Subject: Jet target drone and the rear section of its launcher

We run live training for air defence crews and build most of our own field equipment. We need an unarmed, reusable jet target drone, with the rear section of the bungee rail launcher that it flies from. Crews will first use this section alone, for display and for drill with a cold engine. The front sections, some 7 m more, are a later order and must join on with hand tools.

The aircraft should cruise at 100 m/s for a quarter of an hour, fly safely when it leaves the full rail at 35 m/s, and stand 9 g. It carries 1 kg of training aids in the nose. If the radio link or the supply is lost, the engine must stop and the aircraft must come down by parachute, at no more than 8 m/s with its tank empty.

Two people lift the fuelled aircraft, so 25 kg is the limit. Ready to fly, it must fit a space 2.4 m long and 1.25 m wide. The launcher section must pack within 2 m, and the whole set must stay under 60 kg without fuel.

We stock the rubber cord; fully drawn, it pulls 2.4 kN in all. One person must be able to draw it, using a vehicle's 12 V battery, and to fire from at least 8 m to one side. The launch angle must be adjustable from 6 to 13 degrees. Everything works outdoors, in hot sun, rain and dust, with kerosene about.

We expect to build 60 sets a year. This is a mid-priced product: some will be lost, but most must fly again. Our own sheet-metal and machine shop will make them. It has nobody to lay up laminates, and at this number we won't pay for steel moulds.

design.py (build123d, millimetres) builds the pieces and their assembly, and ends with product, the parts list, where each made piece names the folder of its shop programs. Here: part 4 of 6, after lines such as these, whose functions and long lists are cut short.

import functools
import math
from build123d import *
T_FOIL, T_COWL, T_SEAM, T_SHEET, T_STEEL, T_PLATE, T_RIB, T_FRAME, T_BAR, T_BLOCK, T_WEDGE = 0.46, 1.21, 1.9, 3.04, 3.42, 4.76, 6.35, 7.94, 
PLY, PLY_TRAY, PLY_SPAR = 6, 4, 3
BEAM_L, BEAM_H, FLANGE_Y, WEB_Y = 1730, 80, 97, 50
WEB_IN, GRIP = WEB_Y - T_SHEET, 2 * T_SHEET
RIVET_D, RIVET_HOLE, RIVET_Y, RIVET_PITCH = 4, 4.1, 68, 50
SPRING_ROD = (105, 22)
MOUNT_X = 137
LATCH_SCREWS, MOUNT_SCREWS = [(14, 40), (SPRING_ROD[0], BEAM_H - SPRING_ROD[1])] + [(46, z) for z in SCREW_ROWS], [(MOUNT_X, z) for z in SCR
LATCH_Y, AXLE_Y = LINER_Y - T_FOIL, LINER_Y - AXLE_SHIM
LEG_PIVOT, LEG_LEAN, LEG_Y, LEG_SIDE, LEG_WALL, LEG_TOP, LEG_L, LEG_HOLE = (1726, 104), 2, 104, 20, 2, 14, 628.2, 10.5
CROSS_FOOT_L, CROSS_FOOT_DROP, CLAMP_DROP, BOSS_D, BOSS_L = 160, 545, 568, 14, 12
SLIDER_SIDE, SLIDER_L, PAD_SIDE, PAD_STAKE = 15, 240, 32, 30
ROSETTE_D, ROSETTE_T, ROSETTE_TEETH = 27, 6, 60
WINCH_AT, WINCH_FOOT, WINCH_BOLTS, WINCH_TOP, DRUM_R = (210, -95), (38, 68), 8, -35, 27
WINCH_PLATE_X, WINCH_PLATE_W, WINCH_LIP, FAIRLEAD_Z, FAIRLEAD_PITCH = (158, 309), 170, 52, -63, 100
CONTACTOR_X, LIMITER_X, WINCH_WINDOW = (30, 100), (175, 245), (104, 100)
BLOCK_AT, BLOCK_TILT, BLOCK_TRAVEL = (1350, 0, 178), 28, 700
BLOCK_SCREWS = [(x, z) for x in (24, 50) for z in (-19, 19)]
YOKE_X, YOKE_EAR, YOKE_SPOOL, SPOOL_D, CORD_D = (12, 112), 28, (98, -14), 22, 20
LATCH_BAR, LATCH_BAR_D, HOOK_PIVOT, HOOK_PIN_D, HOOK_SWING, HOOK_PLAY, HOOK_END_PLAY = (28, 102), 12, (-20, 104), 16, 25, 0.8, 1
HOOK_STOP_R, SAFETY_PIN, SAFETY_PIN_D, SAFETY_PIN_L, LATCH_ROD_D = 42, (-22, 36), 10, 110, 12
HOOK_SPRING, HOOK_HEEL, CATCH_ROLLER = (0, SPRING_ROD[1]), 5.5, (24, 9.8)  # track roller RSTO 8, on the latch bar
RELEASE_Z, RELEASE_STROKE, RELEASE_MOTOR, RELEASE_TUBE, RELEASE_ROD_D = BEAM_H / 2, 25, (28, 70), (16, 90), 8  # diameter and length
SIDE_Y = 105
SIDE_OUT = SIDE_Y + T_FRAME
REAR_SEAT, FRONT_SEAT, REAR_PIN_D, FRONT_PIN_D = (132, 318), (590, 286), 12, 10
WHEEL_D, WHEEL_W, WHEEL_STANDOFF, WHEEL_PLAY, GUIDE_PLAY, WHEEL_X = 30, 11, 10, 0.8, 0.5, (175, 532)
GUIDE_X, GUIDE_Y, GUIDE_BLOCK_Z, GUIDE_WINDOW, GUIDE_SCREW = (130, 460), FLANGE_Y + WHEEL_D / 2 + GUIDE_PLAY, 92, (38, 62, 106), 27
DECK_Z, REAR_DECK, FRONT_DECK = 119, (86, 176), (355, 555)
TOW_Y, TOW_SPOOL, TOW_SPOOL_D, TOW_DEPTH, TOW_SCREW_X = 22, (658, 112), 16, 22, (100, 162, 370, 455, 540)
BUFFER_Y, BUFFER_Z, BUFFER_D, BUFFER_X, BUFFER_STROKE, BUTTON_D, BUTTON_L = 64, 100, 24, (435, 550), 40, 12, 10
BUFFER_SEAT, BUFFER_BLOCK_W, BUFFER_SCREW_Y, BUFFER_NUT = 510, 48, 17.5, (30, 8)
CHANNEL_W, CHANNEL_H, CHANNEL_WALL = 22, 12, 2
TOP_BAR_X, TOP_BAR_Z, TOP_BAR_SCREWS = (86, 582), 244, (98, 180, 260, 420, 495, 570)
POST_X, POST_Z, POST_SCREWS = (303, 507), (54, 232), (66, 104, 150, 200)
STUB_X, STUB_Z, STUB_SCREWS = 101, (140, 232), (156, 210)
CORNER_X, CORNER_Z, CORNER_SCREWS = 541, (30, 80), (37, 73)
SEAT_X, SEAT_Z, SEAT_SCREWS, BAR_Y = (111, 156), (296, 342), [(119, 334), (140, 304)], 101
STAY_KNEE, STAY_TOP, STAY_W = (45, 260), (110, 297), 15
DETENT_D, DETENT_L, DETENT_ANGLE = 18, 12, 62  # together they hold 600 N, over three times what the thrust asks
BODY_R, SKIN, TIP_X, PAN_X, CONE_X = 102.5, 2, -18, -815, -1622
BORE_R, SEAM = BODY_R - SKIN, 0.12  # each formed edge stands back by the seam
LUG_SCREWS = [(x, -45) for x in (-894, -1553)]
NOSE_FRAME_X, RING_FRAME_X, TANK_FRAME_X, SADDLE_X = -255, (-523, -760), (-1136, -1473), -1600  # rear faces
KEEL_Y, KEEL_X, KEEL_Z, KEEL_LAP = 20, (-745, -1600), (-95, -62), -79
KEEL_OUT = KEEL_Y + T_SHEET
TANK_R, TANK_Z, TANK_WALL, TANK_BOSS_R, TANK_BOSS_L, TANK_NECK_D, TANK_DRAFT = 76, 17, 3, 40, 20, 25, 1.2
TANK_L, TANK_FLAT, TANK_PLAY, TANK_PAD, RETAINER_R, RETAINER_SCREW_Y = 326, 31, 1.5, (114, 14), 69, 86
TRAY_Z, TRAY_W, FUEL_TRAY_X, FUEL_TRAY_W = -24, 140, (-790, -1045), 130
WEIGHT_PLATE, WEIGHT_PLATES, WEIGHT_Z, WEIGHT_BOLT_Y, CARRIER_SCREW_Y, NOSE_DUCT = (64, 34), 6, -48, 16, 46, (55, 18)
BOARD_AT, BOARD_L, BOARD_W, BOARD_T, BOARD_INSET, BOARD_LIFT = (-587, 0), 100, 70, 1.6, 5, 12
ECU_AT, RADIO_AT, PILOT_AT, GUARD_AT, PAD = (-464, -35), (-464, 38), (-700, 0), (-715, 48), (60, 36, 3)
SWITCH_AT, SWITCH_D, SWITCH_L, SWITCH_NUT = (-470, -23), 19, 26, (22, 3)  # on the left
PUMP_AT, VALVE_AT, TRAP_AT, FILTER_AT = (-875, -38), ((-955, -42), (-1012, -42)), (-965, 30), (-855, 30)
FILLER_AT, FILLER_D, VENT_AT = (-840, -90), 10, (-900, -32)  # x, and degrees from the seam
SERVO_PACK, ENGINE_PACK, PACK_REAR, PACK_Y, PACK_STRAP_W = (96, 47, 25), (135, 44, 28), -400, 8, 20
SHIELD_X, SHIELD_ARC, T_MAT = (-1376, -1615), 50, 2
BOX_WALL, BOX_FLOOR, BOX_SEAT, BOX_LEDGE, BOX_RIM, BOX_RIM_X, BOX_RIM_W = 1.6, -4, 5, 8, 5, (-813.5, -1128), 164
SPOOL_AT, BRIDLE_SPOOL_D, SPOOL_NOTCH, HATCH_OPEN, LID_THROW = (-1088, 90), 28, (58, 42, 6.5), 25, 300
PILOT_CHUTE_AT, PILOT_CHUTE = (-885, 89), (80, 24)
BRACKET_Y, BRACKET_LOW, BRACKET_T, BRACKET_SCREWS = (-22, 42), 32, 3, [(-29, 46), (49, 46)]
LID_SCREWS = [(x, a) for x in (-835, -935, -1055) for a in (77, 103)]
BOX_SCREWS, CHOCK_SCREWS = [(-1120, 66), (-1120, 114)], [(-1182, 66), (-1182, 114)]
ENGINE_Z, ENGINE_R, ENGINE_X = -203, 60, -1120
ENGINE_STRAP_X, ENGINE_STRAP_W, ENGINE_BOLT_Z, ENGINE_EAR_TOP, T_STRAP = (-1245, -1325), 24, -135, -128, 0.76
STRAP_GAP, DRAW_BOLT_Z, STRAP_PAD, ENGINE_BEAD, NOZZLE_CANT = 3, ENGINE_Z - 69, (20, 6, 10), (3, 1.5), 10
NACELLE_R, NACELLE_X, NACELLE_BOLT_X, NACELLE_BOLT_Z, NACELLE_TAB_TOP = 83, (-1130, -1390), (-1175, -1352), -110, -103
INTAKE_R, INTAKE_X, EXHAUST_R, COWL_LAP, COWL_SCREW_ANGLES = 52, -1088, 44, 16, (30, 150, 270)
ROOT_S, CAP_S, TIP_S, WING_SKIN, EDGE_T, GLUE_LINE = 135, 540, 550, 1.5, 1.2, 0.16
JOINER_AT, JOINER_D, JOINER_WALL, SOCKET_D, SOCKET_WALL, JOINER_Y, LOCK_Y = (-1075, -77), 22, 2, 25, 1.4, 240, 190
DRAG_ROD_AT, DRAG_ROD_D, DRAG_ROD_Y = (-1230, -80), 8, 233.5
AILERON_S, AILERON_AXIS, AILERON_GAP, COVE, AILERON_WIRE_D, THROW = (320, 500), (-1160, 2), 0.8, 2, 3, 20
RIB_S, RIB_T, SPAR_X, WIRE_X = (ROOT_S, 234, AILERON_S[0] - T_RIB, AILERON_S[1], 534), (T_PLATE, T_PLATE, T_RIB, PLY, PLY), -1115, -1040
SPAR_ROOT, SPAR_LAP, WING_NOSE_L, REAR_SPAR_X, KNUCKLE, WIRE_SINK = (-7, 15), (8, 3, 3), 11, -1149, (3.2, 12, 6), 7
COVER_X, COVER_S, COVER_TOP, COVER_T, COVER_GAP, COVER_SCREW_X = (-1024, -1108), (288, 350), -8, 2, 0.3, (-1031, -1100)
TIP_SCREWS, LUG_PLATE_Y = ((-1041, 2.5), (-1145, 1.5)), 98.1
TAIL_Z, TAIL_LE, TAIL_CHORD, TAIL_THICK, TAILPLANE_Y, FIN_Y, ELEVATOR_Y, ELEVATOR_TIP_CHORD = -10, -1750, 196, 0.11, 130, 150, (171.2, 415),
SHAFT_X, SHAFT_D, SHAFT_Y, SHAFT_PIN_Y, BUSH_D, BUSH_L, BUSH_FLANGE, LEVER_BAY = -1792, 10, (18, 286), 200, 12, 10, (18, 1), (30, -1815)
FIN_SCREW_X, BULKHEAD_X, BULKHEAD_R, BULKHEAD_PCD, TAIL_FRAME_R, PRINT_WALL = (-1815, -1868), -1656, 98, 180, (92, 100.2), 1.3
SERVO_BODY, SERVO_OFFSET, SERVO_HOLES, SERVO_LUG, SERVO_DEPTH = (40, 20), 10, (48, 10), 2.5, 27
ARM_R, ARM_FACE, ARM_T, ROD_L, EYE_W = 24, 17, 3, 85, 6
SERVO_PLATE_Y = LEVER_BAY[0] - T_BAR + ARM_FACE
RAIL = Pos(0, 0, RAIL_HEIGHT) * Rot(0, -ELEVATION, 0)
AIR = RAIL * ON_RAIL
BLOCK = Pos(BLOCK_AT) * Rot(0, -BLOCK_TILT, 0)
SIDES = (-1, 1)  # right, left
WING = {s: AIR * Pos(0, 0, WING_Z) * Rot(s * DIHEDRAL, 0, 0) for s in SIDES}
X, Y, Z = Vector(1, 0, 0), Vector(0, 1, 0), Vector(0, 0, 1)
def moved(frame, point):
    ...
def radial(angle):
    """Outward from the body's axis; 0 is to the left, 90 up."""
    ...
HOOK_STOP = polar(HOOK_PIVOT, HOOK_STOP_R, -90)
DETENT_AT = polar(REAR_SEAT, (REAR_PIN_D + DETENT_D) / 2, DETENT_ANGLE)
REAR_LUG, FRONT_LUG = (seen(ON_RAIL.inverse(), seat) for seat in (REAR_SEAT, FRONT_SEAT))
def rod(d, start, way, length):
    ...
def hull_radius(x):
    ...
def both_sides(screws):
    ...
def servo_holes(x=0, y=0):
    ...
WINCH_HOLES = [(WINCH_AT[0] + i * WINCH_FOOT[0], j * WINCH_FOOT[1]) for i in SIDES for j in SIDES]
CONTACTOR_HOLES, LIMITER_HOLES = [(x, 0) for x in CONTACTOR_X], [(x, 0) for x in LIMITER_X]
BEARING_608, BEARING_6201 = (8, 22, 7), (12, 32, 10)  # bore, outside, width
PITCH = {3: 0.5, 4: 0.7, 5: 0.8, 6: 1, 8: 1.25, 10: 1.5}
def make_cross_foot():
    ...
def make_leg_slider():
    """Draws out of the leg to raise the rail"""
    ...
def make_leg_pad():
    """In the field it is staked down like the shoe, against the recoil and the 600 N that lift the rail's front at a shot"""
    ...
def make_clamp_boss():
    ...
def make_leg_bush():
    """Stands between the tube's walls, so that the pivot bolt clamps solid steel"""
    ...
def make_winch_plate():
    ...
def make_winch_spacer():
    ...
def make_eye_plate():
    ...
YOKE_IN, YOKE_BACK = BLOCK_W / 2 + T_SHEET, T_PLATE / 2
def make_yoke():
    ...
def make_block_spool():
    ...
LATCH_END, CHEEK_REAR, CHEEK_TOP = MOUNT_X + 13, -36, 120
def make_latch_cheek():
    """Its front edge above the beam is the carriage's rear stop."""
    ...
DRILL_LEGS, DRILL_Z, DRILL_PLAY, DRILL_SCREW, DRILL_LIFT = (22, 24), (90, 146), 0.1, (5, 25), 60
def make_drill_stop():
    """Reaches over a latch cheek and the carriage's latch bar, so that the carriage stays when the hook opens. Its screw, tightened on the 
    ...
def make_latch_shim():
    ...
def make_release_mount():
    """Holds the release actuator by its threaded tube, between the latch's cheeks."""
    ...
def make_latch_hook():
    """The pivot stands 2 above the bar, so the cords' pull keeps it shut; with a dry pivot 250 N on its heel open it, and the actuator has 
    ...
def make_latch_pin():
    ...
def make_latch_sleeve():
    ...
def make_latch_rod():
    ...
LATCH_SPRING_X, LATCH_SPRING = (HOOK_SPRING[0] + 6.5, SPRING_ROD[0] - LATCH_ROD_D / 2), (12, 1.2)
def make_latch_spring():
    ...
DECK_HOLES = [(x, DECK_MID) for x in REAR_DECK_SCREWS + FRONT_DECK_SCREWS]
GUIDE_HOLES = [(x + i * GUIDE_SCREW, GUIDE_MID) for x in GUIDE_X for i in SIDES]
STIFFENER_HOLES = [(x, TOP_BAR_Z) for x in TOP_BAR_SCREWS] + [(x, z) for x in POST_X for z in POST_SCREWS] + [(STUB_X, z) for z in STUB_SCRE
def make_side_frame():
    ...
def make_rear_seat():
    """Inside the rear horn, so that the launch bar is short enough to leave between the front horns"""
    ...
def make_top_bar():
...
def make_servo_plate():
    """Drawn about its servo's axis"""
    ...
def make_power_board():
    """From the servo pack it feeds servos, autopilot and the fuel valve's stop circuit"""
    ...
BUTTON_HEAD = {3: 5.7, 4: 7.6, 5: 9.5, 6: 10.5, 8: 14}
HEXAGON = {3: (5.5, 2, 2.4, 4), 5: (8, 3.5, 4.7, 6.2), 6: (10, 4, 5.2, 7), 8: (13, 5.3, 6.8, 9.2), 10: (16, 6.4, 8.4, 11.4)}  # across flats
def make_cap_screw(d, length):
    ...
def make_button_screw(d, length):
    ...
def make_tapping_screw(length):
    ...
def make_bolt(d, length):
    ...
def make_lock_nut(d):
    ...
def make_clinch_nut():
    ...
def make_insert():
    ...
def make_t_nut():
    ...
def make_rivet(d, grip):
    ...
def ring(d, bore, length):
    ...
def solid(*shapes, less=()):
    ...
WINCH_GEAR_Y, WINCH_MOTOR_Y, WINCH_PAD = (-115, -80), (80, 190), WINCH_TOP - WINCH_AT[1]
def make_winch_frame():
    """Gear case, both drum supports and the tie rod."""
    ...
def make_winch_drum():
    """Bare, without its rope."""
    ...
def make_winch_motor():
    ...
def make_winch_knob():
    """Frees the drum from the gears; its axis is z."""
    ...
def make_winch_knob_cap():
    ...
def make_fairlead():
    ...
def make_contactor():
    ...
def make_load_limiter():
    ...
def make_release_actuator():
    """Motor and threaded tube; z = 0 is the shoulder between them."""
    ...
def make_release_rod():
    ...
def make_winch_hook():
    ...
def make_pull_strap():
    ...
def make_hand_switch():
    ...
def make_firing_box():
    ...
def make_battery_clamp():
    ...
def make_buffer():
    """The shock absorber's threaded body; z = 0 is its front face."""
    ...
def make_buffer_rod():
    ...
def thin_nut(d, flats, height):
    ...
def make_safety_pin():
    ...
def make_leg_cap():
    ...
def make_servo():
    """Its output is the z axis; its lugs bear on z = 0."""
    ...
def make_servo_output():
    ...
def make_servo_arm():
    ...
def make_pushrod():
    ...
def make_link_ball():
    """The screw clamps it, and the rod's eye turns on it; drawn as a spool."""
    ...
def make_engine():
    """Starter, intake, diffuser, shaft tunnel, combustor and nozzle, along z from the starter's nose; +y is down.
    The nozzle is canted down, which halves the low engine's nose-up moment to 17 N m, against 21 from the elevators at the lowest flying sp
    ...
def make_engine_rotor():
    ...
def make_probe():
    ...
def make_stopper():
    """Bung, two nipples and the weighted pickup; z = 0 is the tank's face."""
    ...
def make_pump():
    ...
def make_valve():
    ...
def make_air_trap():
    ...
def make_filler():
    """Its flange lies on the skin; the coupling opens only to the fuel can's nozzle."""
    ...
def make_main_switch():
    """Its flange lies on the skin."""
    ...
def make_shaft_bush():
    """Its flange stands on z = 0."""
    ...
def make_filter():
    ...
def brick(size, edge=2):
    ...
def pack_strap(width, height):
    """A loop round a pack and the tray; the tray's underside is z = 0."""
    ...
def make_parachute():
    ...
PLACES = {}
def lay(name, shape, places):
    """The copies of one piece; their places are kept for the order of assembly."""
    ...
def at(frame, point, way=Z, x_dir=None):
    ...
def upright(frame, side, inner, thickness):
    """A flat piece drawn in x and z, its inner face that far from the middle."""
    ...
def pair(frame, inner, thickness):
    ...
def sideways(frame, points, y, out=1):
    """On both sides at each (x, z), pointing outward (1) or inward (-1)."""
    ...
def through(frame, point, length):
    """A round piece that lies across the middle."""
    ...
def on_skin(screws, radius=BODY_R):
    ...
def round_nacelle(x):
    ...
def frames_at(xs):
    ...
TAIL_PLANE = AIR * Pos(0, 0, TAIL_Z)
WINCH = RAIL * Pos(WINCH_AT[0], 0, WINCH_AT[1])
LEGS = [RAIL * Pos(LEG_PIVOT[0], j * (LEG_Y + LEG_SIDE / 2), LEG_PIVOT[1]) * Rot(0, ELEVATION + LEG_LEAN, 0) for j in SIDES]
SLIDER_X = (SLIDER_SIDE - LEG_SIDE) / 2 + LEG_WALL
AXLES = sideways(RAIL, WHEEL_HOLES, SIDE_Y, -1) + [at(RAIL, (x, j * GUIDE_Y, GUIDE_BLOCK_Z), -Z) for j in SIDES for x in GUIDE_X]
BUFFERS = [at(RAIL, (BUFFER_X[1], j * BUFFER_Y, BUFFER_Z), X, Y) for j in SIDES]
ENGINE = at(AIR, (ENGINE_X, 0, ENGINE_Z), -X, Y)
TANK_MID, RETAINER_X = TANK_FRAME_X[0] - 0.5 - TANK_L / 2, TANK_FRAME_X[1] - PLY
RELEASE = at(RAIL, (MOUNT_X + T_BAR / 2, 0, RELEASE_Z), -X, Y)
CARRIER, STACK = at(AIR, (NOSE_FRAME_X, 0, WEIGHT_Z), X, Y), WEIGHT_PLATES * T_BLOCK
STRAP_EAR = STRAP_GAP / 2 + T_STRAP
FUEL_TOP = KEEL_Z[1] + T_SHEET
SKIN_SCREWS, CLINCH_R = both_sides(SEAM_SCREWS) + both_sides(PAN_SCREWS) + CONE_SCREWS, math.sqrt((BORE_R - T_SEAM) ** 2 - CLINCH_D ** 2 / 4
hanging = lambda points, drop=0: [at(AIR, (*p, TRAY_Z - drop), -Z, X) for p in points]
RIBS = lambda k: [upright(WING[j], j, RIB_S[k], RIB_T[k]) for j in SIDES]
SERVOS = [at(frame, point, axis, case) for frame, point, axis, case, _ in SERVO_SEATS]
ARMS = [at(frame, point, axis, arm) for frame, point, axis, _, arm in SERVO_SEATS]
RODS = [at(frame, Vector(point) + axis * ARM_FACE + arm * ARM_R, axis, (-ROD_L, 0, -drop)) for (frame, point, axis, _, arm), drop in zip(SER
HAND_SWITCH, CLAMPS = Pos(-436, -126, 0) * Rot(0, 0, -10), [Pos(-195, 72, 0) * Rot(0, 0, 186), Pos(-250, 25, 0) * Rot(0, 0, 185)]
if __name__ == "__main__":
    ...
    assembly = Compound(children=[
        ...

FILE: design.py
        *lay("Leg rosette", ring(ROSETTE_D, LEG_HOLE, ROSETTE_T), sideways(RAIL, [LEG_PIVOT], LEG_Y - ROSETTE_T)),  # Leg rosette
        *lay("Leg bush", make_leg_bush(), [through(leg, (0, 0), LEG_SIDE - 2 * LEG_WALL)[0] for leg in LEGS]),  # Leg bush
        *lay("Leg cap", make_leg_cap(), [leg * Pos(Z * LEG_TOP) for leg in LEGS]),  # Leg cap
        *lay("Cross foot", make_cross_foot(), [at(leg, (0, j * LEG_SIDE, -CROSS_FOOT_DROP), X, Y) for j, leg in zip(SIDES, LEGS)]),  # Cross foot
        *lay("Clamp boss", make_clamp_boss(), [at(leg, (LEG_SIDE / 2, 0, -CLAMP_DROP), X) for leg in LEGS]),  # Clamp boss
        *lay("Clamp screw", make_bolt(8, 20), [at(leg, (SLIDER_X + SLIDER_SIDE / 2 + 20, 0, -CLAMP_DROP), X) for leg in LEGS]),  # Clamp screw
        *lay("Leg slider", make_leg_slider(), [leg * Pos(SLIDER_X, 0, LEG_TOP - LEG_L) for leg in LEGS]),  # Leg slider
        *lay("Leg pad", make_leg_pad(), [leg * Pos(SLIDER_X, 0, LEG_TOP - LEG_L - T_PLATE) for leg in LEGS]),  # Leg pad
        *lay("Winch spacer", make_winch_spacer(), [at(RAIL, (*p, 0), -Z) for p in WINCH_HOLES]),  # Winch spacer
        *lay("Winch plate", make_winch_plate(), [RAIL]),  # Winch plate
        *lay("Winch bolt", make_bolt(WINCH_BOLTS, 55), [at(RAIL, (*p, GRIP), Z, X) for p in WINCH_HOLES]),  # Winch bolt
        *lay("Winch frame", make_winch_frame(), [WINCH]),  # Winch frame
        *lay("Winch drum", make_winch_drum(), [WINCH]),  # Winch drum
        *lay("Winch motor", make_winch_motor(), [WINCH]),  # Winch motor
        *lay("Winch knob", make_winch_knob(), [at(WINCH, Y * WINCH_GEAR_Y[0], -Y)]),  # Winch knob
        *lay("Winch knob cap", make_winch_knob_cap(), [at(WINCH, Y * (WINCH_GEAR_Y[0] - 38), -Y)]),  # Winch knob cap
        *lay("Fairlead", make_fairlead(), [at(RAIL, (WINCH_PLATE_X[1], 0, FAIRLEAD_Z), X, Y)]),  # Fairlead
        *lay("Fairlead screw", make_button_screw(6, 25), [at(RAIL, (WINCH_PLATE_X[1] + 10, j * FAIRLEAD_PITCH / 2, FAIRLEAD_Z), X) for j in SIDES]),  # Fairlead screw
        *lay("Fairlead nut", make_lock_nut(6), [at(RAIL, (WINCH_PLATE_X[1] - T_STEEL, j * FAIRLEAD_PITCH / 2, FAIRLEAD_Z), -X) for j in SIDES]),  # Fairlead nut
        *lay("Contactor nut", make_clinch_nut(), [at(RAIL, (*p, T_SHEET)) for p in CONTACTOR_HOLES + LIMITER_HOLES]),  # Contactor nut
        *lay("Contactor", make_contactor(), [at(RAIL, (sum(CONTACTOR_X) / 2, 0, -T_SHEET), -Z, X)]),  # Contactor
        *lay("Contactor screw", make_button_screw(4, 12), [at(RAIL, (*p, -T_SHEET - 3), -Z) for p in CONTACTOR_HOLES]),  # Contactor screw
        *lay("Load limiter", make_load_limiter(), [at(RAIL, (sum(LIMITER_X) / 2, 0, 0), -Z, X)]),  # Load limiter
        *lay("Limiter screw", make_button_screw(4, 10), [at(RAIL, (*p, -3), -Z) for p in LIMITER_HOLES]),  # Limiter screw
        *lay("Hand switch", make_hand_switch(), [HAND_SWITCH]),  # Hand switch
        *lay("Firing box", make_firing_box(), [HAND_SWITCH * Pos(Y * 104)]),  # Firing box
        *lay("Plus clamp", make_battery_clamp(), CLAMPS[:1]),  # Plus clamp
        *lay("Minus clamp", make_battery_clamp(), CLAMPS[1:]),  # Minus clamp
        *lay("Eye plate", make_eye_plate(), [upright(BLOCK, 1, -T_PLATE / 2, T_PLATE)]),  # Eye plate
        *lay("Yoke", make_yoke(), [BLOCK]),  # Yoke
        *lay("Yoke screw", make_button_screw(6, 16), [at(BLOCK, (x, -T_PLATE / 2, z), -Y) for x, z in BLOCK_SCREWS]),  # Yoke screw
        *lay("Yoke nut", make_lock_nut(6), [at(BLOCK, (x, YOKE_BACK + T_SHEET, z), Y) for x, z in BLOCK_SCREWS]),  # Yoke nut
        *lay("Block spool", make_block_spool(), [BLOCK * Pos(*YOKE_SPOOL, -YOKE_IN)]),  # Block spool
        *lay("Block bolt", make_bolt(8, 90), [BLOCK * Pos(*YOKE_SPOOL, YOKE_IN + T_SHEET)]),  # Block bolt
        *lay("Block nut", make_lock_nut(8), [at(BLOCK, (*YOKE_SPOOL, -YOKE_IN - T_SHEET), -Z)]),  # Block nut
        *lay("Winch hook", make_winch_hook(), [Pos(BLOCK_AT)]),  # Winch hook
        *lay("Pull strap", make_pull_strap(), [Pos(BLOCK_AT)]),  # Pull strap
        *lay("Latch cheek", make_latch_cheek(), pair(RAIL, LATCH_Y, T_PLATE)),  # Latch cheek
        *lay("Latch shim", make_latch_shim(), pair(RAIL, LATCH_Y + T_PLATE, T_FOIL)),  # Latch shim
        *lay("Cheek screw", make_cap_screw(5, 8), sideways(RAIL, LATCH_SCREWS, WEB_Y)),  # Cheek screw
        *lay("Release mount", make_release_mount(), [at(RAIL, (MOUNT_X - T_BAR / 2, 0, RELEASE_Z), X, Y)]),  # Release mount
        *lay("Mount screw", make_cap_screw(5, 20), sideways(RAIL, MOUNT_SCREWS, WEB_Y)),  # Mount screw
        *lay("Release actuator", make_release_actuator(), [RELEASE]),  # Release actuator
        *lay("Release rod", make_release_rod(), [RELEASE]),  # Release rod
        *lay("Release nut", thin_nut(RELEASE_TUBE[0], 22, 6), [RELEASE * Pos(Z * T_BAR)]),  # Release nut
        *lay("Latch hook", make_latch_hook(), [upright(RAIL, 1, -T_BAR / 2, T_BAR)]),  # Latch hook
        *lay("Latch pin", make_latch_pin(), through(RAIL, HOOK_PIVOT, 2 * LATCH_Y)),  # Latch pin
        *lay("Latch sleeve", make_latch_sleeve(), sideways(RAIL, [HOOK_PIVOT], LATCH_Y, -1)),  # Latch sleeve
        *lay("Latch pin screw", make_button_screw(8, 16), sideways(RAIL, [HOOK_PIVOT], LATCH_Y + T_PLATE)),  # Latch pin screw
        *lay("Latch rod", make_latch_rod(), through(RAIL, HOOK_STOP, 2 * LATCH_Y) + through(RAIL, SPRING_ROD, 2 * LATCH_Y)),  # Latch rod
        *lay("Latch rod screw", make_button_screw(5, 16), sideways(RAIL, [HOOK_STOP], LATCH_Y + T_PLATE) + sideways(RAIL, [SPRING_ROD], WEB_Y)),  # Latch rod screw
        *lay("Latch spring", make_latch_spring(), [at(RAIL, (LATCH_SPRING_X[0], 0, HOOK_SPRING[1]), X)]),  # Latch spring
        *lay("Safety pin", make_safety_pin(), sideways(RAIL, [SAFETY_PIN], LATCH_Y + T_PLATE)[1:]),  # Safety pin
        *lay("Drill stop", make_drill_stop(), pair(RAIL, LATCH_Y + (T_PLATE - T_BAR) / 2, T_BAR)),  # Drill stop
        *lay("Drill screw", solid(rod(DRILL_SCREW[0], (0, 0, 0), -Z, DRILL_SCREW[1])), [at(RAIL, (CHEEK_REAR - DRILL_SCREW[1], j * (LATCH_Y + T_PLATE / 2), LATCH_BAR[1]), -X) for j in SIDES]),  # Drill screw
        *lay("Side frame", make_side_frame(), pair(RAIL, SIDE_Y, T_FRAME)),  # Side frame
        *lay("Top bar", make_top_bar(), [at(RAIL, (0, j * SIDE_OUT, TOP_BAR_Z), X, -Z * j) for j in SIDES]),  # Top bar
        *lay("Post", make_post(), [at(RAIL, (x, j * SIDE_OUT, 0), Z, X * j) for j in SIDES for x in POST_X]),  # Post
        *lay("Rear post", make_rear_post(), [at(RAIL, (STUB_X, j * SIDE_OUT, 0), Z, X * j) for j in SIDES]),  # Rear post
        *lay("Corner post", make_corner_post(), [at(RAIL, (CORNER_X, j * SIDE_OUT, 0), Z, X * j) for j in SIDES]),  # Corner post
        *lay("Stiffener screw", make_button_screw(4, 8), sideways(RAIL, STIFFENER_HOLES, SIDE_OUT + CHANNEL_WALL)),  # Stiffener screw
        *lay("Rear seat", make_rear_seat(), pair(RAIL, SIDE_Y - T_BLOCK, T_BLOCK)),  # Rear seat
        *lay("Seat screw", make_button_screw(5, 20), sideways(RAIL, SEAT_SCREWS, SIDE_Y - T_BLOCK, -1)),  # Seat screw
        *lay("Rear cross member", make_rear_cross_member(), [RAIL * Pos(Z * DECK_Z)]),  # Rear cross member
        *lay("Front cross member", make_front_cross_member(), [RAIL * Pos(Z * DECK_Z)]),  # Front cross member
        *lay("Frame screw", make_button_screw(5, 16), sideways(RAIL, DECK_HOLES, SIDE_OUT)),  # Frame screw
        *lay("Tow bar", make_tow_bar(), pair(RAIL, TOW_Y, T_BAR)),  # Tow bar
        *lay("Deck screw", make_button_screw(5, 20), [at(RAIL, (*p, DECK_Z + T_BLOCK)) for p in [(x, j * TOW_MID) for j in SIDES for x in TOW_SCREW_X] + BUFFER_SCREWS]),  # Deck screw
        *lay("Tow spool", make_tow_spool(), through(RAIL, TOW_SPOOL, 2 * TOW_Y)),  # Tow spool
        *lay("Tow bolt", make_bolt(8, 75), sideways(RAIL, [TOW_SPOOL], TOW_Y + T_BAR)[:1]),  # Tow bolt
        *lay("Tow nut", make_lock_nut(8), sideways(RAIL, [TOW_SPOOL], TOW_Y + T_BAR)[1:]),  # Tow nut
        *lay("Latch bar", make_latch_bar(), through(RAIL, LATCH_BAR, 2 * SIDE_OUT)),  # Latch bar
        *lay("Catch roller", ring(CATCH_ROLLER[0], LATCH_BAR_D + 0.04, CATCH_ROLLER[1]), through(RAIL, LATCH_BAR, CATCH_ROLLER[1])),  # Catch roller
        *lay("Catch sleeve", make_catch_sleeve(), sideways(RAIL, [LATCH_BAR], TOW_Y, -1)),  # Catch sleeve
        *lay("Stay", make_stay(), pair(RAIL, SIDE_OUT, T_PLATE)),  # Stay
        *lay("Stay screw", make_button_screw(6, 12), sideways(RAIL, [LATCH_BAR, STAY_TOP], SIDE_OUT + T_PLATE)),  # Stay screw
        *lay("Guide block", make_guide_block(), [RAIL * Pos(x, 0, GUIDE_BLOCK_Z) * Rot(0, 0, 180 * (j < 0)) for j in SIDES for x in GUIDE_X]),  # Guide block
        *lay("Guide screw", make_button_screw(5, 16), sideways(RAIL, GUIDE_HOLES, SIDE_OUT + GUIDE_EAR)),  # Guide screw
        *lay("Wheel spacer", make_wheel_spacer(), AXLES),  # Wheel spacer
        *lay("Wheel", make_wheel(), [axle * Pos(Z * (WHEEL_STANDOFF - WHEEL_LIP)) for axle in AXLES]),  # Wheel
        *lay("Wheel bearing outer", ring(22, 13.1, 7), [axle * Pos(Z * WHEEL_STANDOFF) for axle in AXLES]),  # Wheel bearing outer
        *lay("Wheel bearing inner", ring(12.5, 8, 7), [axle * Pos(Z * WHEEL_STANDOFF) for axle in AXLES]),  # Wheel bearing inner
        *lay("Wheel screw", make_cap_screw(8, 25), [axle * Pos(Z * (WHEEL_STANDOFF + BEARING_608[2])) for axle in AXLES]),  # Wheel screw
        *lay("Buffer block", make_buffer_block(), [at(RAIL, (x, j * BUFFER_Y, BUFFER_Z), X, Y) for j in SIDES for x in BUFFER_BLOCK_X]),  # Buffer block
        *lay("Buffer", make_buffer(), BUFFERS),  # Buffer
        *lay("Buffer rod", make_buffer_rod(), BUFFERS),  # Buffer rod
        *lay("Buffer nut", thin_nut(BUFFER_D, *BUFFER_NUT), [at(RAIL, (x, j * BUFFER_Y, BUFFER_Z), way, Y) for x, way in ((BUFFER_SEAT, X), (BUFFER_BLOCK_X[1], -X)) for j in SIDES]),  # Buffer nut
        *lay("Detent", ring(DETENT_D, 6, DETENT_L), sideways(RAIL, [DETENT_AT], SIDE_Y - T_BLOCK, -1)),  # Detent
        *lay("Detent screw", make_button_screw(6, 30), sideways(RAIL, [DETENT_AT], SIDE_OUT)),  # Detent screw
        *lay("Keel rail", make_keel_rail(), pair(AIR, KEEL_Y, T_SHEET)),  # Keel rail
        *lay("Bridle spool", make_bridle_spool(), through(AIR, SPOOL_AT, 2 * KEEL_Y)),  # Bridle spool

        *lay("Spool screw", make_button_screw(6, 12), sideways(AIR, [SPOOL_AT], KEEL_OUT)),  # Spool screw
        *lay("Pan lug", make_pan_lug(), [AIR * Pos(X * x) * Rot(0, 0, 180 * (j < 0)) for j in SIDES for x, _ in LUG_SCREWS]),  # Pan lug
        *lay("Nose frame", make_nose_frame(), frames_at([NOSE_FRAME_X])),  # Nose frame
        *lay("Balance weight", make_balance_weight(), [CARRIER * Pos(Z * k * T_BLOCK) for k in range(WEIGHT_PLATES)]),  # Balance weight
        *lay("Weight carrier", make_weight_carrier(), [CARRIER * Pos(Z * -T_SHEET)]),  # Weight carrier
        *lay("Weight bolt", make_bolt(6, 90), [at(CARRIER, (*p, -T_SHEET), -Z) for p in WEIGHT_BOLTS]),  # Weight bolt
        *lay("Weight nut", make_lock_nut(6), [CARRIER * Pos(*p, STACK) for p in WEIGHT_BOLTS]),  # Weight nut
        *lay("Weight screw", make_button_screw(4, 10), [at(CARRIER, (*p, -T_SHEET), -Z) for p in CARRIER_SCREWS]),  # Weight screw
        *lay("Ring frame", make_ring_frame(), frames_at(RING_FRAME_X)),  # Ring frame
        *lay("Tank frame", make_tank_frame(), frames_at(TANK_FRAME_X[:1])),  # Tank frame
        *lay("Tank hoop", make_tank_hoop(), frames_at(TANK_FRAME_X[1:])),  # Tank hoop
        *lay("Tail saddle", make_tail_saddle(), frames_at([SADDLE_X])),  # Tail saddle
        *lay("Frame nut", make_t_nut(), [CARRIER * Pos(*p, PLY) for p in CARRIER_SCREWS] + [at(AIR, (TANK_FRAME_X[1] + PLY, *p), X) for p in RETAINER_SCREWS]),  # Frame nut
        *lay("Tank retainer", make_tank_retainer(), frames_at([RETAINER_X])),  # Tank retainer
        *lay("Tank pad", ring(TANK_PAD[0], TANK_SEAT_D + 4, TANK_PAD[1]), [at(AIR, (TANK_FRAME_X[1], 0, TANK_Z), X)]),  # Tank pad
        *lay("Retainer screw", make_button_screw(4, 12), [at(AIR, (RETAINER_X, *p), -X) for p in RETAINER_SCREWS]),  # Retainer screw
        *lay("Tank", make_tank(), [at(AIR, (TANK_MID, 0, TANK_Z), X, Y)]),  # Tank
        *lay("Tank stopper", make_stopper(), [at(AIR, (TANK_MID + TANK_L / 2 + TANK_BOSS_L, 0, TANK_Z), X, Y)]),  # Tank stopper
        *lay("Tank chock", make_tank_chock(), [AIR]),  # Tank chock
        *lay("Right seam strap", make_right_seam_strap(), [AIR]),  # Right seam strap
        *lay("Left seam strap", make_left_seam_strap(), [AIR]),  # Left seam strap
        *lay("Tail ring", make_tail_ring(), [AIR]),  # Tail ring
        *lay("Nose lap", make_nose_lap(), [AIR * Rot(-90 * j, 0, 0) for j in SIDES]),  # Nose lap
        *lay("Pan lap", make_pan_lap(), [AIR]),  # Pan lap
        *lay("Avionics tray", make_avionics_tray(), [AIR * Pos(Z * TRAY_Z)]),  # Avionics tray
        *lay("Fuel tray", make_fuel_tray(), [AIR * Pos(Z * KEEL_Z[1])]),  # Fuel tray
        *lay("Board spacer", thin_nut(3, HEXAGON[3][0], BOARD_LIFT), hanging(BOARD_POSTS)),  # Board spacer
        *lay("Spacer screw", make_button_screw(3, 8), [at(AIR, (*p, TRAY_TOP)) for p in BOARD_POSTS]),  # Spacer screw
        *lay("Power board", make_power_board(), hanging([BOARD_AT], BOARD_LIFT)),  # Power board
        *lay("Board screw", make_button_screw(3, 6), hanging(BOARD_POSTS, BOARD_LIFT + BOARD_T)),  # Board screw
        *lay("Engine controller", brick((78, 44, 18), 4), hanging([ECU_AT], PAD[2])),  # Engine controller
        *lay("Foam pad", brick(PAD), hanging([RADIO_AT, PILOT_AT, ECU_AT, GUARD_AT])),  # Foam pad
        *lay("Radio", brick((64, 40, 16), 4), hanging([RADIO_AT], PAD[2])),  # Radio
        *lay("Autopilot", brick((82, 50, 18), 6), hanging([PILOT_AT], PAD[2])),  # Autopilot
        *lay("Parachute guard", brick((46, 28, 16), 3), hanging([GUARD_AT], PAD[2])),  # Parachute guard
        *lay("Main switch", make_main_switch(), on_skin([SWITCH_AT])),  # Main switch
        *lay("Switch nut", thin_nut(SWITCH_D, *SWITCH_NUT), [at(AIR, X * x + radial(a) * math.sqrt(BORE_R ** 2 - SWITCH_NUT[0] ** 2 / 4), -radial(a), X) for x, a in [SWITCH_AT]]),  # Switch nut
        *lay("Pack fence", make_pack_fence(), [AIR * Pos(Z * (TRAY_Z - PLY))]),  # Pack fence
        *lay("Servo pack", brick(SERVO_PACK), hanging([(PACK_REAR + SERVO_PACK[0] / 2, sum(PACK_SPAN[1]) / 2)])),  # Servo pack
        *lay("Engine pack", brick(ENGINE_PACK), hanging([(PACK_REAR + ENGINE_PACK[0] / 2, sum(PACK_SPAN[-1]) / 2)])),  # Engine pack
        *lay("Servo pack strap", pack_strap(*SERVO_PACK[1:]), [AIR * Pos(PACK_STRAP_X, sum(PACK_SPAN[1]) / 2, TRAY_Z)]),  # Servo pack strap
        *lay("Engine pack strap", pack_strap(*ENGINE_PACK[1:]), [AIR * Pos(PACK_STRAP_X, sum(PACK_SPAN[-1]) / 2, TRAY_Z)]),  # Engine pack strap
        *lay("Fuel pump", make_pump(), [AIR * Pos(*PUMP_AT, FUEL_TOP)]),  # Fuel pump
        *lay("Fuel valve", make_valve(), [AIR * Pos(*p, FUEL_TOP) for p in VALVE_AT]),  # Fuel valve
        *lay("Air trap", make_air_trap(), [AIR * Pos(*TRAP_AT, FUEL_TOP)]),  # Air trap
        *lay("Fuel filter", make_filter(), [AIR * Pos(*FILTER_AT, FUEL_TOP)]),  # Fuel filter
        *lay("Tray screw", make_button_screw(3, 6), [at(AIR, (*p, FUEL_TOP + EAR)) for p in FUEL_SCREWS]),  # Tray screw
        *lay("Fuel filler", make_filler(), on_skin([FILLER_AT])),  # Fuel filler
        *lay("Battery ledge", make_battery_ledge(), [AIR]),  # Battery ledge
        *lay("Bay ledge", make_bay_ledge(), [AIR]),  # Bay ledge
        *lay("Ledge insert", make_insert(), [on_skin([(x, a)], hull_radius(x) - SKIN - 0.5)[0] for x, a in BAY_SCREWS]),  # Ledge insert
        *lay("Bay screw", make_button_screw(4, 10), [on_skin([(x, a)], hull_radius(x - BUTTON_HEAD[4] / 2))[0] for x, a in BAY_SCREWS]),  # Bay screw
        *lay("Upper shell", make_upper_shell(), [AIR]),  # Upper shell
        *lay("Lower shell", make_lower_shell(), [AIR]),  # Lower shell
        *lay("Belly pan", make_belly_pan(), [AIR]),  # Belly pan
        *lay("Battery cover", make_battery_cover(), [AIR]),  # Battery cover
        *lay("Bay cover", make_bay_cover(), [AIR]),  # Bay cover
        *lay("Heat mat", shield_layer(0, T_MAT), [AIR]),  # Heat mat
        *lay("Heat shield", make_heat_shield(), [AIR]),  # Heat shield
        *lay("Skin screw", make_button_screw(4, 6), on_skin(SKIN_SCREWS)),  # Skin screw
        *lay("Skin nut", make_clinch_nut(), [place * Rot(180, 0, 0) for place in on_skin(SKIN_SCREWS, CLINCH_R)]),  # Skin nut
        *lay("Pan screw", make_tapping_screw(9.5), on_skin(both_sides(LUG_SCREWS))),  # Pan screw
        *lay("Nose tip", make_nose_tip(), [at(AIR, X * TIP_X, X)]),  # Nose tip
        *lay("Airspeed probe", make_probe(), [at(AIR, X * TIP_X, X)]),  # Airspeed probe
        *lay("Parachute box", make_parachute_box(), [AIR]),  # Parachute box
        *lay("Box floor", make_box_floor(), [AIR * Pos(Z * (BOX_FLOOR + BOX_WALL))]),  # Box floor
        *lay("Latch bracket", make_latch_bracket(), [AIR]),  # Latch bracket
        *lay("Bracket screw", make_tapping_screw(9.5), [at(AIR, (BOX_FRONT - BRACKET_T, *p), -X) for p in BRACKET_SCREWS]),  # Bracket screw
        *lay("Parachute", make_parachute(), [AIR]),  # Parachute
        *lay("Lid frame", make_lid_frame(), [AIR]),  # Lid frame
        *lay("Pilot chute", solid(rod(PILOT_CHUTE[0], (0, 0, 0), -Z, PILOT_CHUTE[1])), [AIR * Pos(PILOT_CHUTE_AT[0], 0, PILOT_CHUTE_AT[1])]),  # Pilot chute
        *lay("Hatch lid", make_hatch_lid(), [AIR]),  # Hatch lid
        *lay("Lid screw", make_tapping_screw(9.5), on_skin(LID_SCREWS)),  # Lid screw
        *lay("Top screw", make_tapping_screw(9.5), on_skin(BOX_SCREWS + CHOCK_SCREWS)),  # Top screw
        *lay("Launch bar", make_launch_bar(), through(AIR, REAR_LUG, 2 * BAR_Y)),  # Launch bar
        *lay("Bar collar", make_bar_collar(), [at(AIR, (REAR_LUG[0], -KEEL_Y, REAR_LUG[1]), Y, -Z)]),  # Bar collar
        *lay("Collar screw", solid(rod(4, (0, 0, 0), -Z, 5)), [at(AIR, (REAR_LUG[0], 0, REAR_LUG[1] - REAR_PIN_D / 2 - 5), -Z)]),  # Collar screw
        *lay("Pylon baffle", make_pylon_baffle(), [AIR]),  # Pylon baffle
        *lay("Pylon spacer", make_pylon_spacer(), [through(AIR, p, 2 * KEEL_Y)[0] for p in PYLON_BOLTS]),  # Pylon spacer
        *lay("Pylon screw", make_button_screw(5, 12), sideways(AIR, PYLON_BOLTS[2:], KEEL_OUT + T_COWL)),  # Pylon screw
        *lay("Engine strap", make_engine_strap(), [AIR * Pos(X * x) * Rot(0, 0, 180 * (j < 0)) for j in SIDES for x in ENGINE_STRAP_X]),  # Engine strap
        *lay("Strap pad", make_strap_pad(), [upright(AIR * Pos(x, 0, z), j, y, T_SHEET) for y, z in ((KEEL_OUT + T_STRAP, ENGINE_BOLT_Z), (STRAP_EAR, DRAW_BOLT_Z)) for j in SIDES for x in ENGINE_STRAP_X]),  # Strap pad
        *lay("Strap screw", make_button_screw(5, 16), sideways(AIR, PYLON_BOLTS[:2], KEEL_OUT + T_STRAP + T_SHEET)),  # Strap screw
        *lay("Draw bolt", make_cap_screw(5, 20), [at(AIR, (x, -STRAP_EAR - T_SHEET, DRAW_BOLT_Z), -Y) for x in ENGINE_STRAP_X]),  # Draw bolt
        *lay("Draw nut", thin_nut(5, HEXAGON[5][0], 5), [at(AIR, (x, STRAP_EAR + T_SHEET, DRAW_BOLT_Z), Y, X) for x in ENGINE_STRAP_X]),  # Draw nut
        *lay("Engine", make_engine(), [ENGINE]),  # Engine
        *lay("Engine rotor", make_engine_rotor(), [ENGINE]),  # Engine rotor
        *lay("Nacelle", make_nacelle(), [AIR]),  # Nacelle
        *lay("Intake lip", make_intake_lip(), [at(AIR, (INTAKE_X, 0, ENGINE_Z), -X, -Y)]),  # Intake lip
        *lay("Exhaust cone", make_exhaust_cone(), [at(AIR, (NACELLE_X[1] + COWL_LAP - cowl_length(EXHAUST_RUNS), 0, ENGINE_Z), X, Y)]),  # Exhaust cone
        *lay("Lip rivet", make_rivet(LIP_RIVET_D, 2 * T_COWL), round_nacelle(COWL_SCREW_X[0])),  # Lip rivet
        *lay("Cowl screw", make_tapping_screw(6.5), round_nacelle(COWL_SCREW_X[1])),  # Cowl screw
        *lay("Right fairing", make_right_fairing(), [AIR]),  # Right fairing
        *lay("Left fairing", make_left_fairing(), [AIR]),  # Left fairing
        *lay("Lug plate", make_lug_plate(), pair(AIR, LUG_PLATE_Y, T_PLATE)),  # Lug plate
        *lay("Lug washer", ring(*LUG_WASHER), sideways(AIR, [FRONT_LUG], LUG_PLATE_Y + T_PLATE)),  # Lug washer
        *lay("Lug pin", make_lug_pin(), sideways(AIR, [FRONT_LUG], LUG_PLATE_Y + T_PLATE + LUG_WASHER[2])),  # Lug pin
        *lay("Lug pin screw", make_button_screw(6, 16), sideways(AIR, [FRONT_LUG], LUG_PLATE_Y, -1)),  # Lug pin screw
        *lay("Wing joiner", make_wing_joiner(), [at(AIR, (JOINER_AT[0], -JOINER_Y, JOINER_AT[1]), Y, -X)]),  # Wing joiner
        *lay("Joiner plug", make_joiner_plug(), [at(AIR, (JOINER_AT[0], j * LOCK_Y - JOINER_PLUG_L / 2, JOINER_AT[1]), Y, -X) for j in SIDES]),  # Joiner plug
        *lay("Drag rod", make_drag_rod(), through(AIR, DRAG_ROD_AT, 2 * DRAG_ROD_Y)),  # Drag rod
        *lay("Wing socket", make_wing_socket(), [at(AIR, (JOINER_AT[0], j * SOCKET_Y[0], JOINER_AT[1]), Y * j, -X * j) for j in SIDES]),  # Wing socket
        *lay("Wing lock screw", make_button_screw(4, 12), [at(AIR, (JOINER_AT[0], j * LOCK_Y, JOINER_AT[1] - SOCKET_D / 2), -Z) for j in SIDES]),  # Wing lock screw
        *lay("Spar", make_spar(), [at(WING[j], X * (SPAR_X + T_SHEET * (j < 0)), X * j, Y * j) for j in SIDES]),  # Spar
        *lay("Rear spar", make_rear_spar(), [at(WING[j], X * (REAR_SPAR_X + PLY_SPAR * (j < 0)), X * j, Y * j) for j in SIDES]),  # Rear spar
        *lay("Right nose strip", make_right_nose_strip(), [WING[-1]]),  # Right nose strip
        *lay("Left nose strip", make_left_nose_strip(), [WING[1]]),  # Left nose strip
        *lay("Root rib", make_root_rib(), RIBS(0)),  # Root rib
        *lay("Socket rib", make_socket_rib(), RIBS(1)),  # Socket rib
        *lay("Servo rib", make_servo_rib(), RIBS(2)),  # Servo rib
        *lay("Outer rib", make_outer_rib(), RIBS(3)),  # Outer rib
        *lay("Tip rib", make_tip_rib(), RIBS(4)),  # Tip rib
        *lay("Right upper skin", make_right_upper_skin(), [WING[-1]]),  # Right upper skin
        *lay("Right lower skin", make_right_lower_skin(), [WING[-1]]),  # Right lower skin
        *lay("Left upper skin", make_left_upper_skin(), [WING[1]]),  # Left upper skin
        *lay("Left lower skin", make_left_lower_skin(), [WING[1]]),  # Left lower skin
        *lay("Right servo cover", make_right_servo_cover(), [WING[-1]]),  # Right servo cover
        *lay("Left servo cover", make_left_servo_cover(), [WING[1]]),  # Left servo cover
        *lay("Cover screw", make_button_screw(3, 8), [at(WING[j], (x, j * COVER_SCREW_S, COVER_TOP - COVER_T), -Z) for j in SIDES for x in COVER_SCREW_X]),  # Cover screw
        *lay("Right wing tip", make_right_wing_tip(), [WING[-1]]),  # Right wing tip
        *lay("Left wing tip", make_left_wing_tip(), [WING[1]]),  # Left wing tip
        *lay("Tip screw", make_tapping_screw(16), [at(WING[j], (x, j * TIP_S, z), Y * j) for j in SIDES for x, z in TIP_SCREWS]),  # Tip screw
        *lay("Right aileron", make_right_aileron(), [WING[-1]]),  # Right aileron
        *lay("Left aileron", make_left_aileron(), [WING[1]]),  # Left aileron
        *lay("Aileron horn", make_aileron_horn(), [upright(WING[j] * Pos(AILERON_AXIS[0], 0, AILERON_AXIS[1]), j, HORN_S, T_SHEET) for j in SIDES]),  # Aileron horn
        *lay("Aileron wire", make_aileron_wire(), [at(WING[j], (AILERON_AXIS[0], j * RIB_S[2], AILERON_AXIS[1]), Y * j) for j in SIDES]),  # Aileron wire
        *lay("Right tail shell", make_right_tail_shell(), [AIR * Rot(90, 0, 0)]),  # Right tail shell
        *lay("Left tail shell", make_left_tail_shell(), [AIR * Rot(-90, 0, 0)]),  # Left tail shell
        *lay("Tail lap", make_tail_lap(), [AIR * Rot(180 * (j < 0), 0, 0) for j in SIDES]),  # Tail lap
        *lay("Tailplane", make_tailplane(), [TAIL_PLANE]),  # Tailplane
        *lay("Right tail blend", make_right_tail_blend(), [TAIL_PLANE]),  # Right tail blend
        *lay("Left tail blend", make_left_tail_blend(), [TAIL_PLANE]),  # Left tail blend
        *lay("Fin", make_fin(), [TAIL_PLANE * Pos(Y * j * FIN_Y) for j in SIDES]),  # Fin
        *lay("Fin screw", make_tapping_screw(38), sideways(TAIL_PLANE, [(x, 0) for x in FIN_SCREW_X], 2 * FIN_Y - TAILPLANE_Y - FIN_SCREW_SINK)),  # Fin screw
        *lay("Shaft bush", make_shaft_bush(), sideways(TAIL_PLANE, [(SHAFT_X, 0)], BUSH_Y) + sideways(TAIL_PLANE, [(SHAFT_X, 0)], 2 * FIN_Y - TAILPLANE_Y + BUSH_FLANGE[1], -1)),  # Shaft bush
        *lay("Elevator", make_elevator(), [TAIL_PLANE * Rot(180 * (j < 0), 0, 0) for j in SIDES]),  # Elevator
        *lay("Elevator shaft", make_elevator_shaft(), sideways(TAIL_PLANE, [(SHAFT_X, 0)], SHAFT_Y[0])),  # Elevator shaft
        *lay("Elevator pin", solid(rod(ELEVATOR_PIN[0], (0, 0, 0), Z, ELEVATOR_PIN[1])), [at(TAIL_PLANE, (SHAFT_X, j * SHAFT_PIN_Y, -ELEVATOR_PIN[1] / 2)) for j in SIDES]),  # Elevator pin
        *lay("Elevator lever", make_elevator_lever(), pair(TAIL_PLANE * Pos(X * SHAFT_X), LEVER_BAY[0] - T_BAR, T_BAR)),  # Elevator lever
        *lay("Lever screw", make_cap_screw(3, 16), [at(TAIL_PLANE, (SHAFT_X, j * LEVER_Y, -LEVER_HUB), -Z) for j in SIDES]),  # Lever screw
        *lay("Tail bulkhead", make_tail_bulkhead(), frames_at([BULKHEAD_X])),  # Tail bulkhead
        *lay("Tail frame", make_tail_frame(), frames_at([BULKHEAD_X - T_SHEET])),  # Tail frame
        *lay("Bulkhead screw", make_button_screw(3, 10), [at(AIR, (BULKHEAD_X + PLY, *p), X) for p in BULKHEAD_SCREWS]),  # Bulkhead screw
        *lay("Servo plate", make_servo_plate(), pair(TAIL_PLANE * Pos(X * TAIL_SERVO_X), SERVO_PLATE_Y, T_PLATE)),  # Servo plate
        *lay("Servo", make_servo(), SERVOS),  # Servo
        *lay("Servo output", make_servo_output(), SERVOS),  # Servo output
        *lay("Servo screw", make_button_screw(3, 6), [servo * Pos(*p, SERVO_LUG) for servo in SERVOS[:4] for p in servo_holes()]),  # Servo screw
        *lay("Shelf screw", make_tapping_screw(9.5), [SERVOS[4] * Pos(*p, SERVO_LUG) for p in servo_holes()]),  # Shelf screw
        *lay("Servo arm", make_servo_arm(), ARMS),  # Servo arm
        *lay("Arm screw", make_button_screw(3, 6), [arm * Pos(Z * ARM_FACE) for arm in ARMS]),  # Arm screw
        *lay("Pushrod", make_pushrod(), RODS),  # Pushrod
        *lay("Link ball", make_link_ball(), [place * Pos(X * x) for x in (0, ROD_L) for place in RODS]),  # Link ball
        *lay("Link nut", make_lock_nut(3), [at(place, (x, 0, -t), -Z) for x, t, rods in ((0, ARM_T, RODS), (ROD_L, T_SHEET, RODS[:2])) for place in rods]),  # Link nut
        *lay("Link screw", make_button_screw(3, 14), [place * Pos(x, 0, EYE_W) for x in (0, ROD_L) for place in RODS]),  # Link screw
    ])

    def each(*names):
        """All copies of those pieces; a name with its number stands for itself."""
        return [copy for name in names for copy in ([f"{name}-{k + 1}" for k in range(len(PLACES[name]))] if name in PLACES else [name])]

    def some(name, *numbers):
        return [f"{name}-{k}" for k in numbers]

    def laid(first, last):
        names = list(PLACES)
        return each(*names[names.index(first):names.index(last) + 1])

    def spot(frame, point):
        return [round(v, 3) for v in moved(frame, (point[0], 0, point[1]) if len(tuple(point)) == 2 else point)]

    def heading(frame, way):
        return [round(v, 6) for v in (moved(frame, way) - frame.position).normalized()]

    def place_of(copy):
        name, _, number = copy.rpartition("-")
        return PLACES[name][int(number) - 1]

    def put(names, frame, way, travel):
        return {"put": each(*([names] if isinstance(names, str) else names)), "from": heading(frame, way), "travel": travel}

    def drive(*names, travel=25):
        """Screws, nuts and the like, each along its own axis."""
        ways = {}
        for copy in each(*names):
            ways.setdefault(tuple(heading(place_of(copy), Z)), []).append(copy)
        return [{"put": copies, "from": list(way), "travel": travel} for way, copies in ways.items()]

    def fetch(names, frame, *moves):
        """Several straight moves, from the place outward."""
        return {"put": each(*names), "path": [[round(v, 3) for v in moved(frame, move) - frame.position] for move in moves]}

    def group(name, steps, frame, way, travel):
        return [{"group": name, "steps": steps}, put("@" + name, frame, way, travel)]

    def first(*names):
        return {"put": each(*names)}

    def joined(how, one, *others):
        return [[a, b, how] for a in each(one) for b in each(*others)]

    def paired(how, one, other):
        return [[a, b, how] for a, b in zip(each(one), each(other))]

    def hinge(name, on, frame, point, way, **more):
        return {"name": name, "type": "hinge", "on": on, "moves": name, "at": spot(frame, point), "axis": heading(frame, way), **more}

    def slide(name, on, frame, point, way, **more):
        return {**hinge(name, on, frame, point, way, **more), "type": "slide"}

    def cable(d, finish, *points):
        """Through (body, frame, point) in turn, heading each time from the point before to the one after."""
        spots = [moved(frame, point) for _, frame, point in points]
        ways = [((spots[min(k + 1, len(spots) - 1)] - p).normalized() if k < len(spots) - 1 else Vector()) + ((p - spots[k - 1]).normalized() if k else Vector()) for k, p in enumerate(spots)]
        return {"d": d, "finish": finish, "through": [[body, [round(v, 1) for v in p], [round(v, 3) for v in way.normalized()]] for (body, _, _), p, way in zip(points, spots, ways)]}

    def on(body, frame, *points):
        return [(body, frame, p) for p in points]

    HANDS = ("right", "left")
    RED, GREEN, BLACK, SILVER, ZINC = "#d8141c paint", "#b2c286 paint", "black paint", "aluminium", "zinc steel"
    SHEET, ALLOY, STRONG, STEEL, TURNING, SHAFT, STAINLESS = "aluminium 5052-H32", "aluminium 6061-T6", "aluminium 7075-T6", "mild steel S235", "free-cutting steel 11SMnPb30", "steel C45", "stainless steel 304"
    MADE = [
        (SHEET, GREEN, ["Shoe", "Foot cheek", "Foot bracket", "Bottom plate", "Beam channel", "Top plate"]),
        (ALLOY, GREEN, ["Doubler", "Latch cheek"]),
        (ALLOY, SILVER, ["Roller spacer", "Roller sleeve", "Winch spacer", "Eye plate", "Block spool", "Latch sleeve", "Release mount", "Side frame", "Top bar", "Post", "Rear post", "Corner post",
                         "Rear seat", "Rear cross member", "Front cross member", "Tow bar", "Tow spool", "Catch sleeve", "Stay", "Guide block", "Wheel spacer", "Buffer block", "Bridle spool",
                         "Weight carrier", "Fuel tray", "Bar collar", "Pylon spacer", "Joiner plug", "Wing socket", "Root rib", "Socket rib", "Servo rib", "Aileron horn", "Elevator lever",
                         "Tail frame", "Servo plate"]),
        (SHEET, SILVER, ["Yoke", "Latch shim", "Right seam strap", "Left seam strap", "Tail ring", "Pan lap"]),
        (STRONG, SILVER, ["Keel rail", "Lug plate", "Wing joiner", "Drag rod", "Spar", "Elevator shaft"]),
        (SHEET, BLACK, ["Nacelle", "Intake lip"]),
        (ALLOY, RED, ["Nose tip", "Drill stop"]),
        (STEEL, ZINC, ["Lug base", "Leg lug", "Catch lug", "Leg spacer", "Leg slider", "Leg pad", "Balance weight"]),
        (STEEL, BLACK, ["Leg", "Leg bush", "Cross foot", "Clamp boss", "Winch plate"]),
        (TURNING, ZINC, ["Latch rod", "Lug pin"]),
        (SHAFT, ZINC, ["Roller axle", "Latch pin", "Latch bar"]),
        ("alloy steel 42CrMo4", ZINC, ["Launch bar"]),
        (SHAFT, RED, ["Latch hook"]),
        (STAINLESS, "stainless steel", ["Heat shield", "Pylon baffle", "Engine strap", "Strap pad", "Aileron wire", "Latch spring"]),
        (STAINLESS, "blackened steel", ["Exhaust cone"]),
        ("PA6", "white plastic", ["Wheel"]),
        ("PA6", "black plastic", ["Roller"]),
        ("HDPE", "white plastic", ["Tank"]),
        ("plywood", "plywood", ["Nose frame", "Ring frame", "Tank frame", "Tank hoop", "Tank retainer", "Tail saddle", "Avionics tray", "Pack fence", "Box floor", "Rear spar", "Outer rib", "Tip rib",
                                "Tail bulkhead"]),
        ("PC-ABS", RED, ["Upper shell", "Lower shell", "Belly pan", "Battery cover", "Bay cover", "Hatch lid", "Right upper skin", "Right lower skin", "Left upper skin", "Left lower skin",
                         "Right tail shell", "Left tail shell"]),  # the paint is a fuel-proof polyurethane, inside the belly pan too
        ("PC-ABS", "white plastic", ["Nose lap", "Tail lap"]),
        ("PA12", RED, ["Right fairing", "Left fairing", "Right wing tip", "Left wing tip", "Right servo cover", "Left servo cover", "Right aileron", "Left aileron", "Tailplane", "Fin", "Elevator",
                       "Right tail blend", "Left tail blend"]),
        ("PA12", "white plastic", ["Tank chock", "Parachute box", "Latch bracket", "Lid frame", "Battery ledge", "Bay ledge", "Pan lug", "Right nose strip", "Left nose strip"]),
        ("FR4", "green plastic", ["Power board"]),
    ]
    STANDARD = {  # machine screws without a lock nut go in with thread locker, but for the legs' bolts and clamp screws; those through plastic skins have a nylon patch instead. The drill screws have a pinned socket
        "ISO4017 M6x90": ["Weight bolt"],
        "ISO4017 M8x20": ["Foot bolt", "Clamp screw"], "ISO4017 M8x55": ["Winch bolt"], "ISO4017 M8x75": ["Tow bolt"], "ISO4017 M8x90": ["Block bolt"], "ISO4017 M10x65": ["Leg bolt"],
        "ISO7040 M8": ["Foot nut", "Block nut", "Tow nut"], "ISO7040 M6": ["Yoke nut", "Fairlead nut", "Weight nut"], "ISO7040 M5": ["Lug nut"], "ISO10511 M3": ["Link nut"],
        "CLINCH M4": ["Contactor nut", "Skin nut"], "INSERT M4x6": ["Ledge insert"], "ISO7089 M6": ["Lug washer"],
        f"RIVET {RIVET_D}x{GRIP}": ["Rivet"], f"RIVET {LIP_RIVET_D}x{2 * T_COWL}": ["Lip rivet"],
        "ISO4762 M3x16": ["Lever screw"], "ISO4762 M5x8": ["Doubler screw", "Cheek screw"], "ISO4762 M5x20": ["Mount screw", "Draw bolt"], "ISO4762 M8x25": ["Wheel screw"], "ISO4026 M4x5": ["Collar screw"], "ISO4026 M5x25": ["Drill screw"],
        "ISO7380 M3x6": ["Arm screw", "Servo screw", "Board screw", "Tray screw"], "ISO7380 M3x8": ["Spacer screw", "Cover screw"], "ISO7380 M3x10": ["Bulkhead screw"], "ISO7380 M3x14": ["Link screw"],
        "ISO7380 M4x6": ["Skin screw"], "ISO7380 M4x8": ["Stiffener screw"], "ISO7380 M4x10": ["Bay screw", "Weight screw", "Limiter screw"],
        "ISO7380 M4x12": ["Contactor screw", "Wing lock screw", "Retainer screw"],
        "ISO7380 M5x12": ["Pylon screw"], "ISO7380 M5x16": ["Latch rod screw", "Frame screw", "Guide screw", "Strap screw"], "ISO7380 M5x20": ["Lug screw", "Deck screw", "Seat screw"],
        "ISO7380 M6x12": ["Stay screw", "Spool screw"], "ISO7380 M6x16": ["Yoke screw", "Lug pin screw"], "ISO7380 M6x25": ["Fairlead screw"], "ISO7380 M6x30": ["Detent screw"],
        "ISO7380 M8x16": ["Latch pin screw"], "ISO7380 M8x20": ["Roller screw"],
        "TAPPING 2.9x6.5": ["Cowl screw"], "TAPPING 2.9x9.5": ["Lid screw", "Top screw", "Shelf screw", "Bracket screw", "Pan screw"], "TAPPING 2.9x16": ["Tip screw"], "TAPPING 2.9x38": ["Fin screw"],
        "ISO2338 3x18": ["Elevator pin"],
        "BEARING 608": ["Wheel bearing outer", "Wheel bearing inner"], "BEARING 6201": ["Roller bearing outer", "Roller bearing inner"],
    }
    WINCH_UNIT = "winch gear motor 12 V 900 W, 153:1, 9 kN, with drum and load brake"
    ENGINE_UNIT = "micro turbojet engine 200 N with starter motor, igniter, speed and exhaust sensors, and a nozzle canted 10 degrees"
    SERVO_UNIT = "digital servo 7.4 V, 2.5 N m, 40 x 20 case"
    BUFFER_UNIT = "high-speed hydraulic shock absorber M24 x 1.5, stroke 40, 390 J, for impact to 10 m/s, with return spring and polyurethane button"
    RELEASE_UNIT = "tubular linear actuator 12 V 2 A, 500 N, stroke 25, with lead screw and end switches"
    ROSETTE = f"serrated locking plate {ROSETTE_D}, {ROSETTE_TEETH} teeth, for welding"  # the teeth aren't drawn
    ROD_UNIT = "M3 pushrod with ball links, 85 between centres"
    tapped = lambda d, start, end, male=False, pitch=0: {"male": male, "d": d, "pitch": pitch or PITCH[d], "from": list(start), "to": list(end)}

    UNITS = {  # what it is, finish, material, grams
        "Winch frame": (WINCH_UNIT, "#8f9ca6 paint", "aluminium", 2700), "Winch drum": (WINCH_UNIT, "steel", "steel", 1300), "Winch motor": (WINCH_UNIT, BLACK, "steel", 2300),
        "Winch knob": (WINCH_UNIT, "#e8323f plastic", "PA6", 150), "Winch knob cap": (WINCH_UNIT, "chrome", "aluminium", 20),
        "Fairlead": ("hawse fairlead", BLACK, "aluminium", 100), "Contactor": ("reversing contactor 12 V 250 A", "black plastic", "PA6", 450),
        "Hand switch": ("winch hand switch, hold to run", "dark grey plastic", "PA6", 110),
        "Load limiter": ("winch load limiter 12 V 250 A, adjustable, set to 2.4 kN", "black plastic", "PA6", 130),
        "Firing box": ("guarded push button 12 V 5 A, two-pole changeover", "dark grey plastic", "PA6", 50),
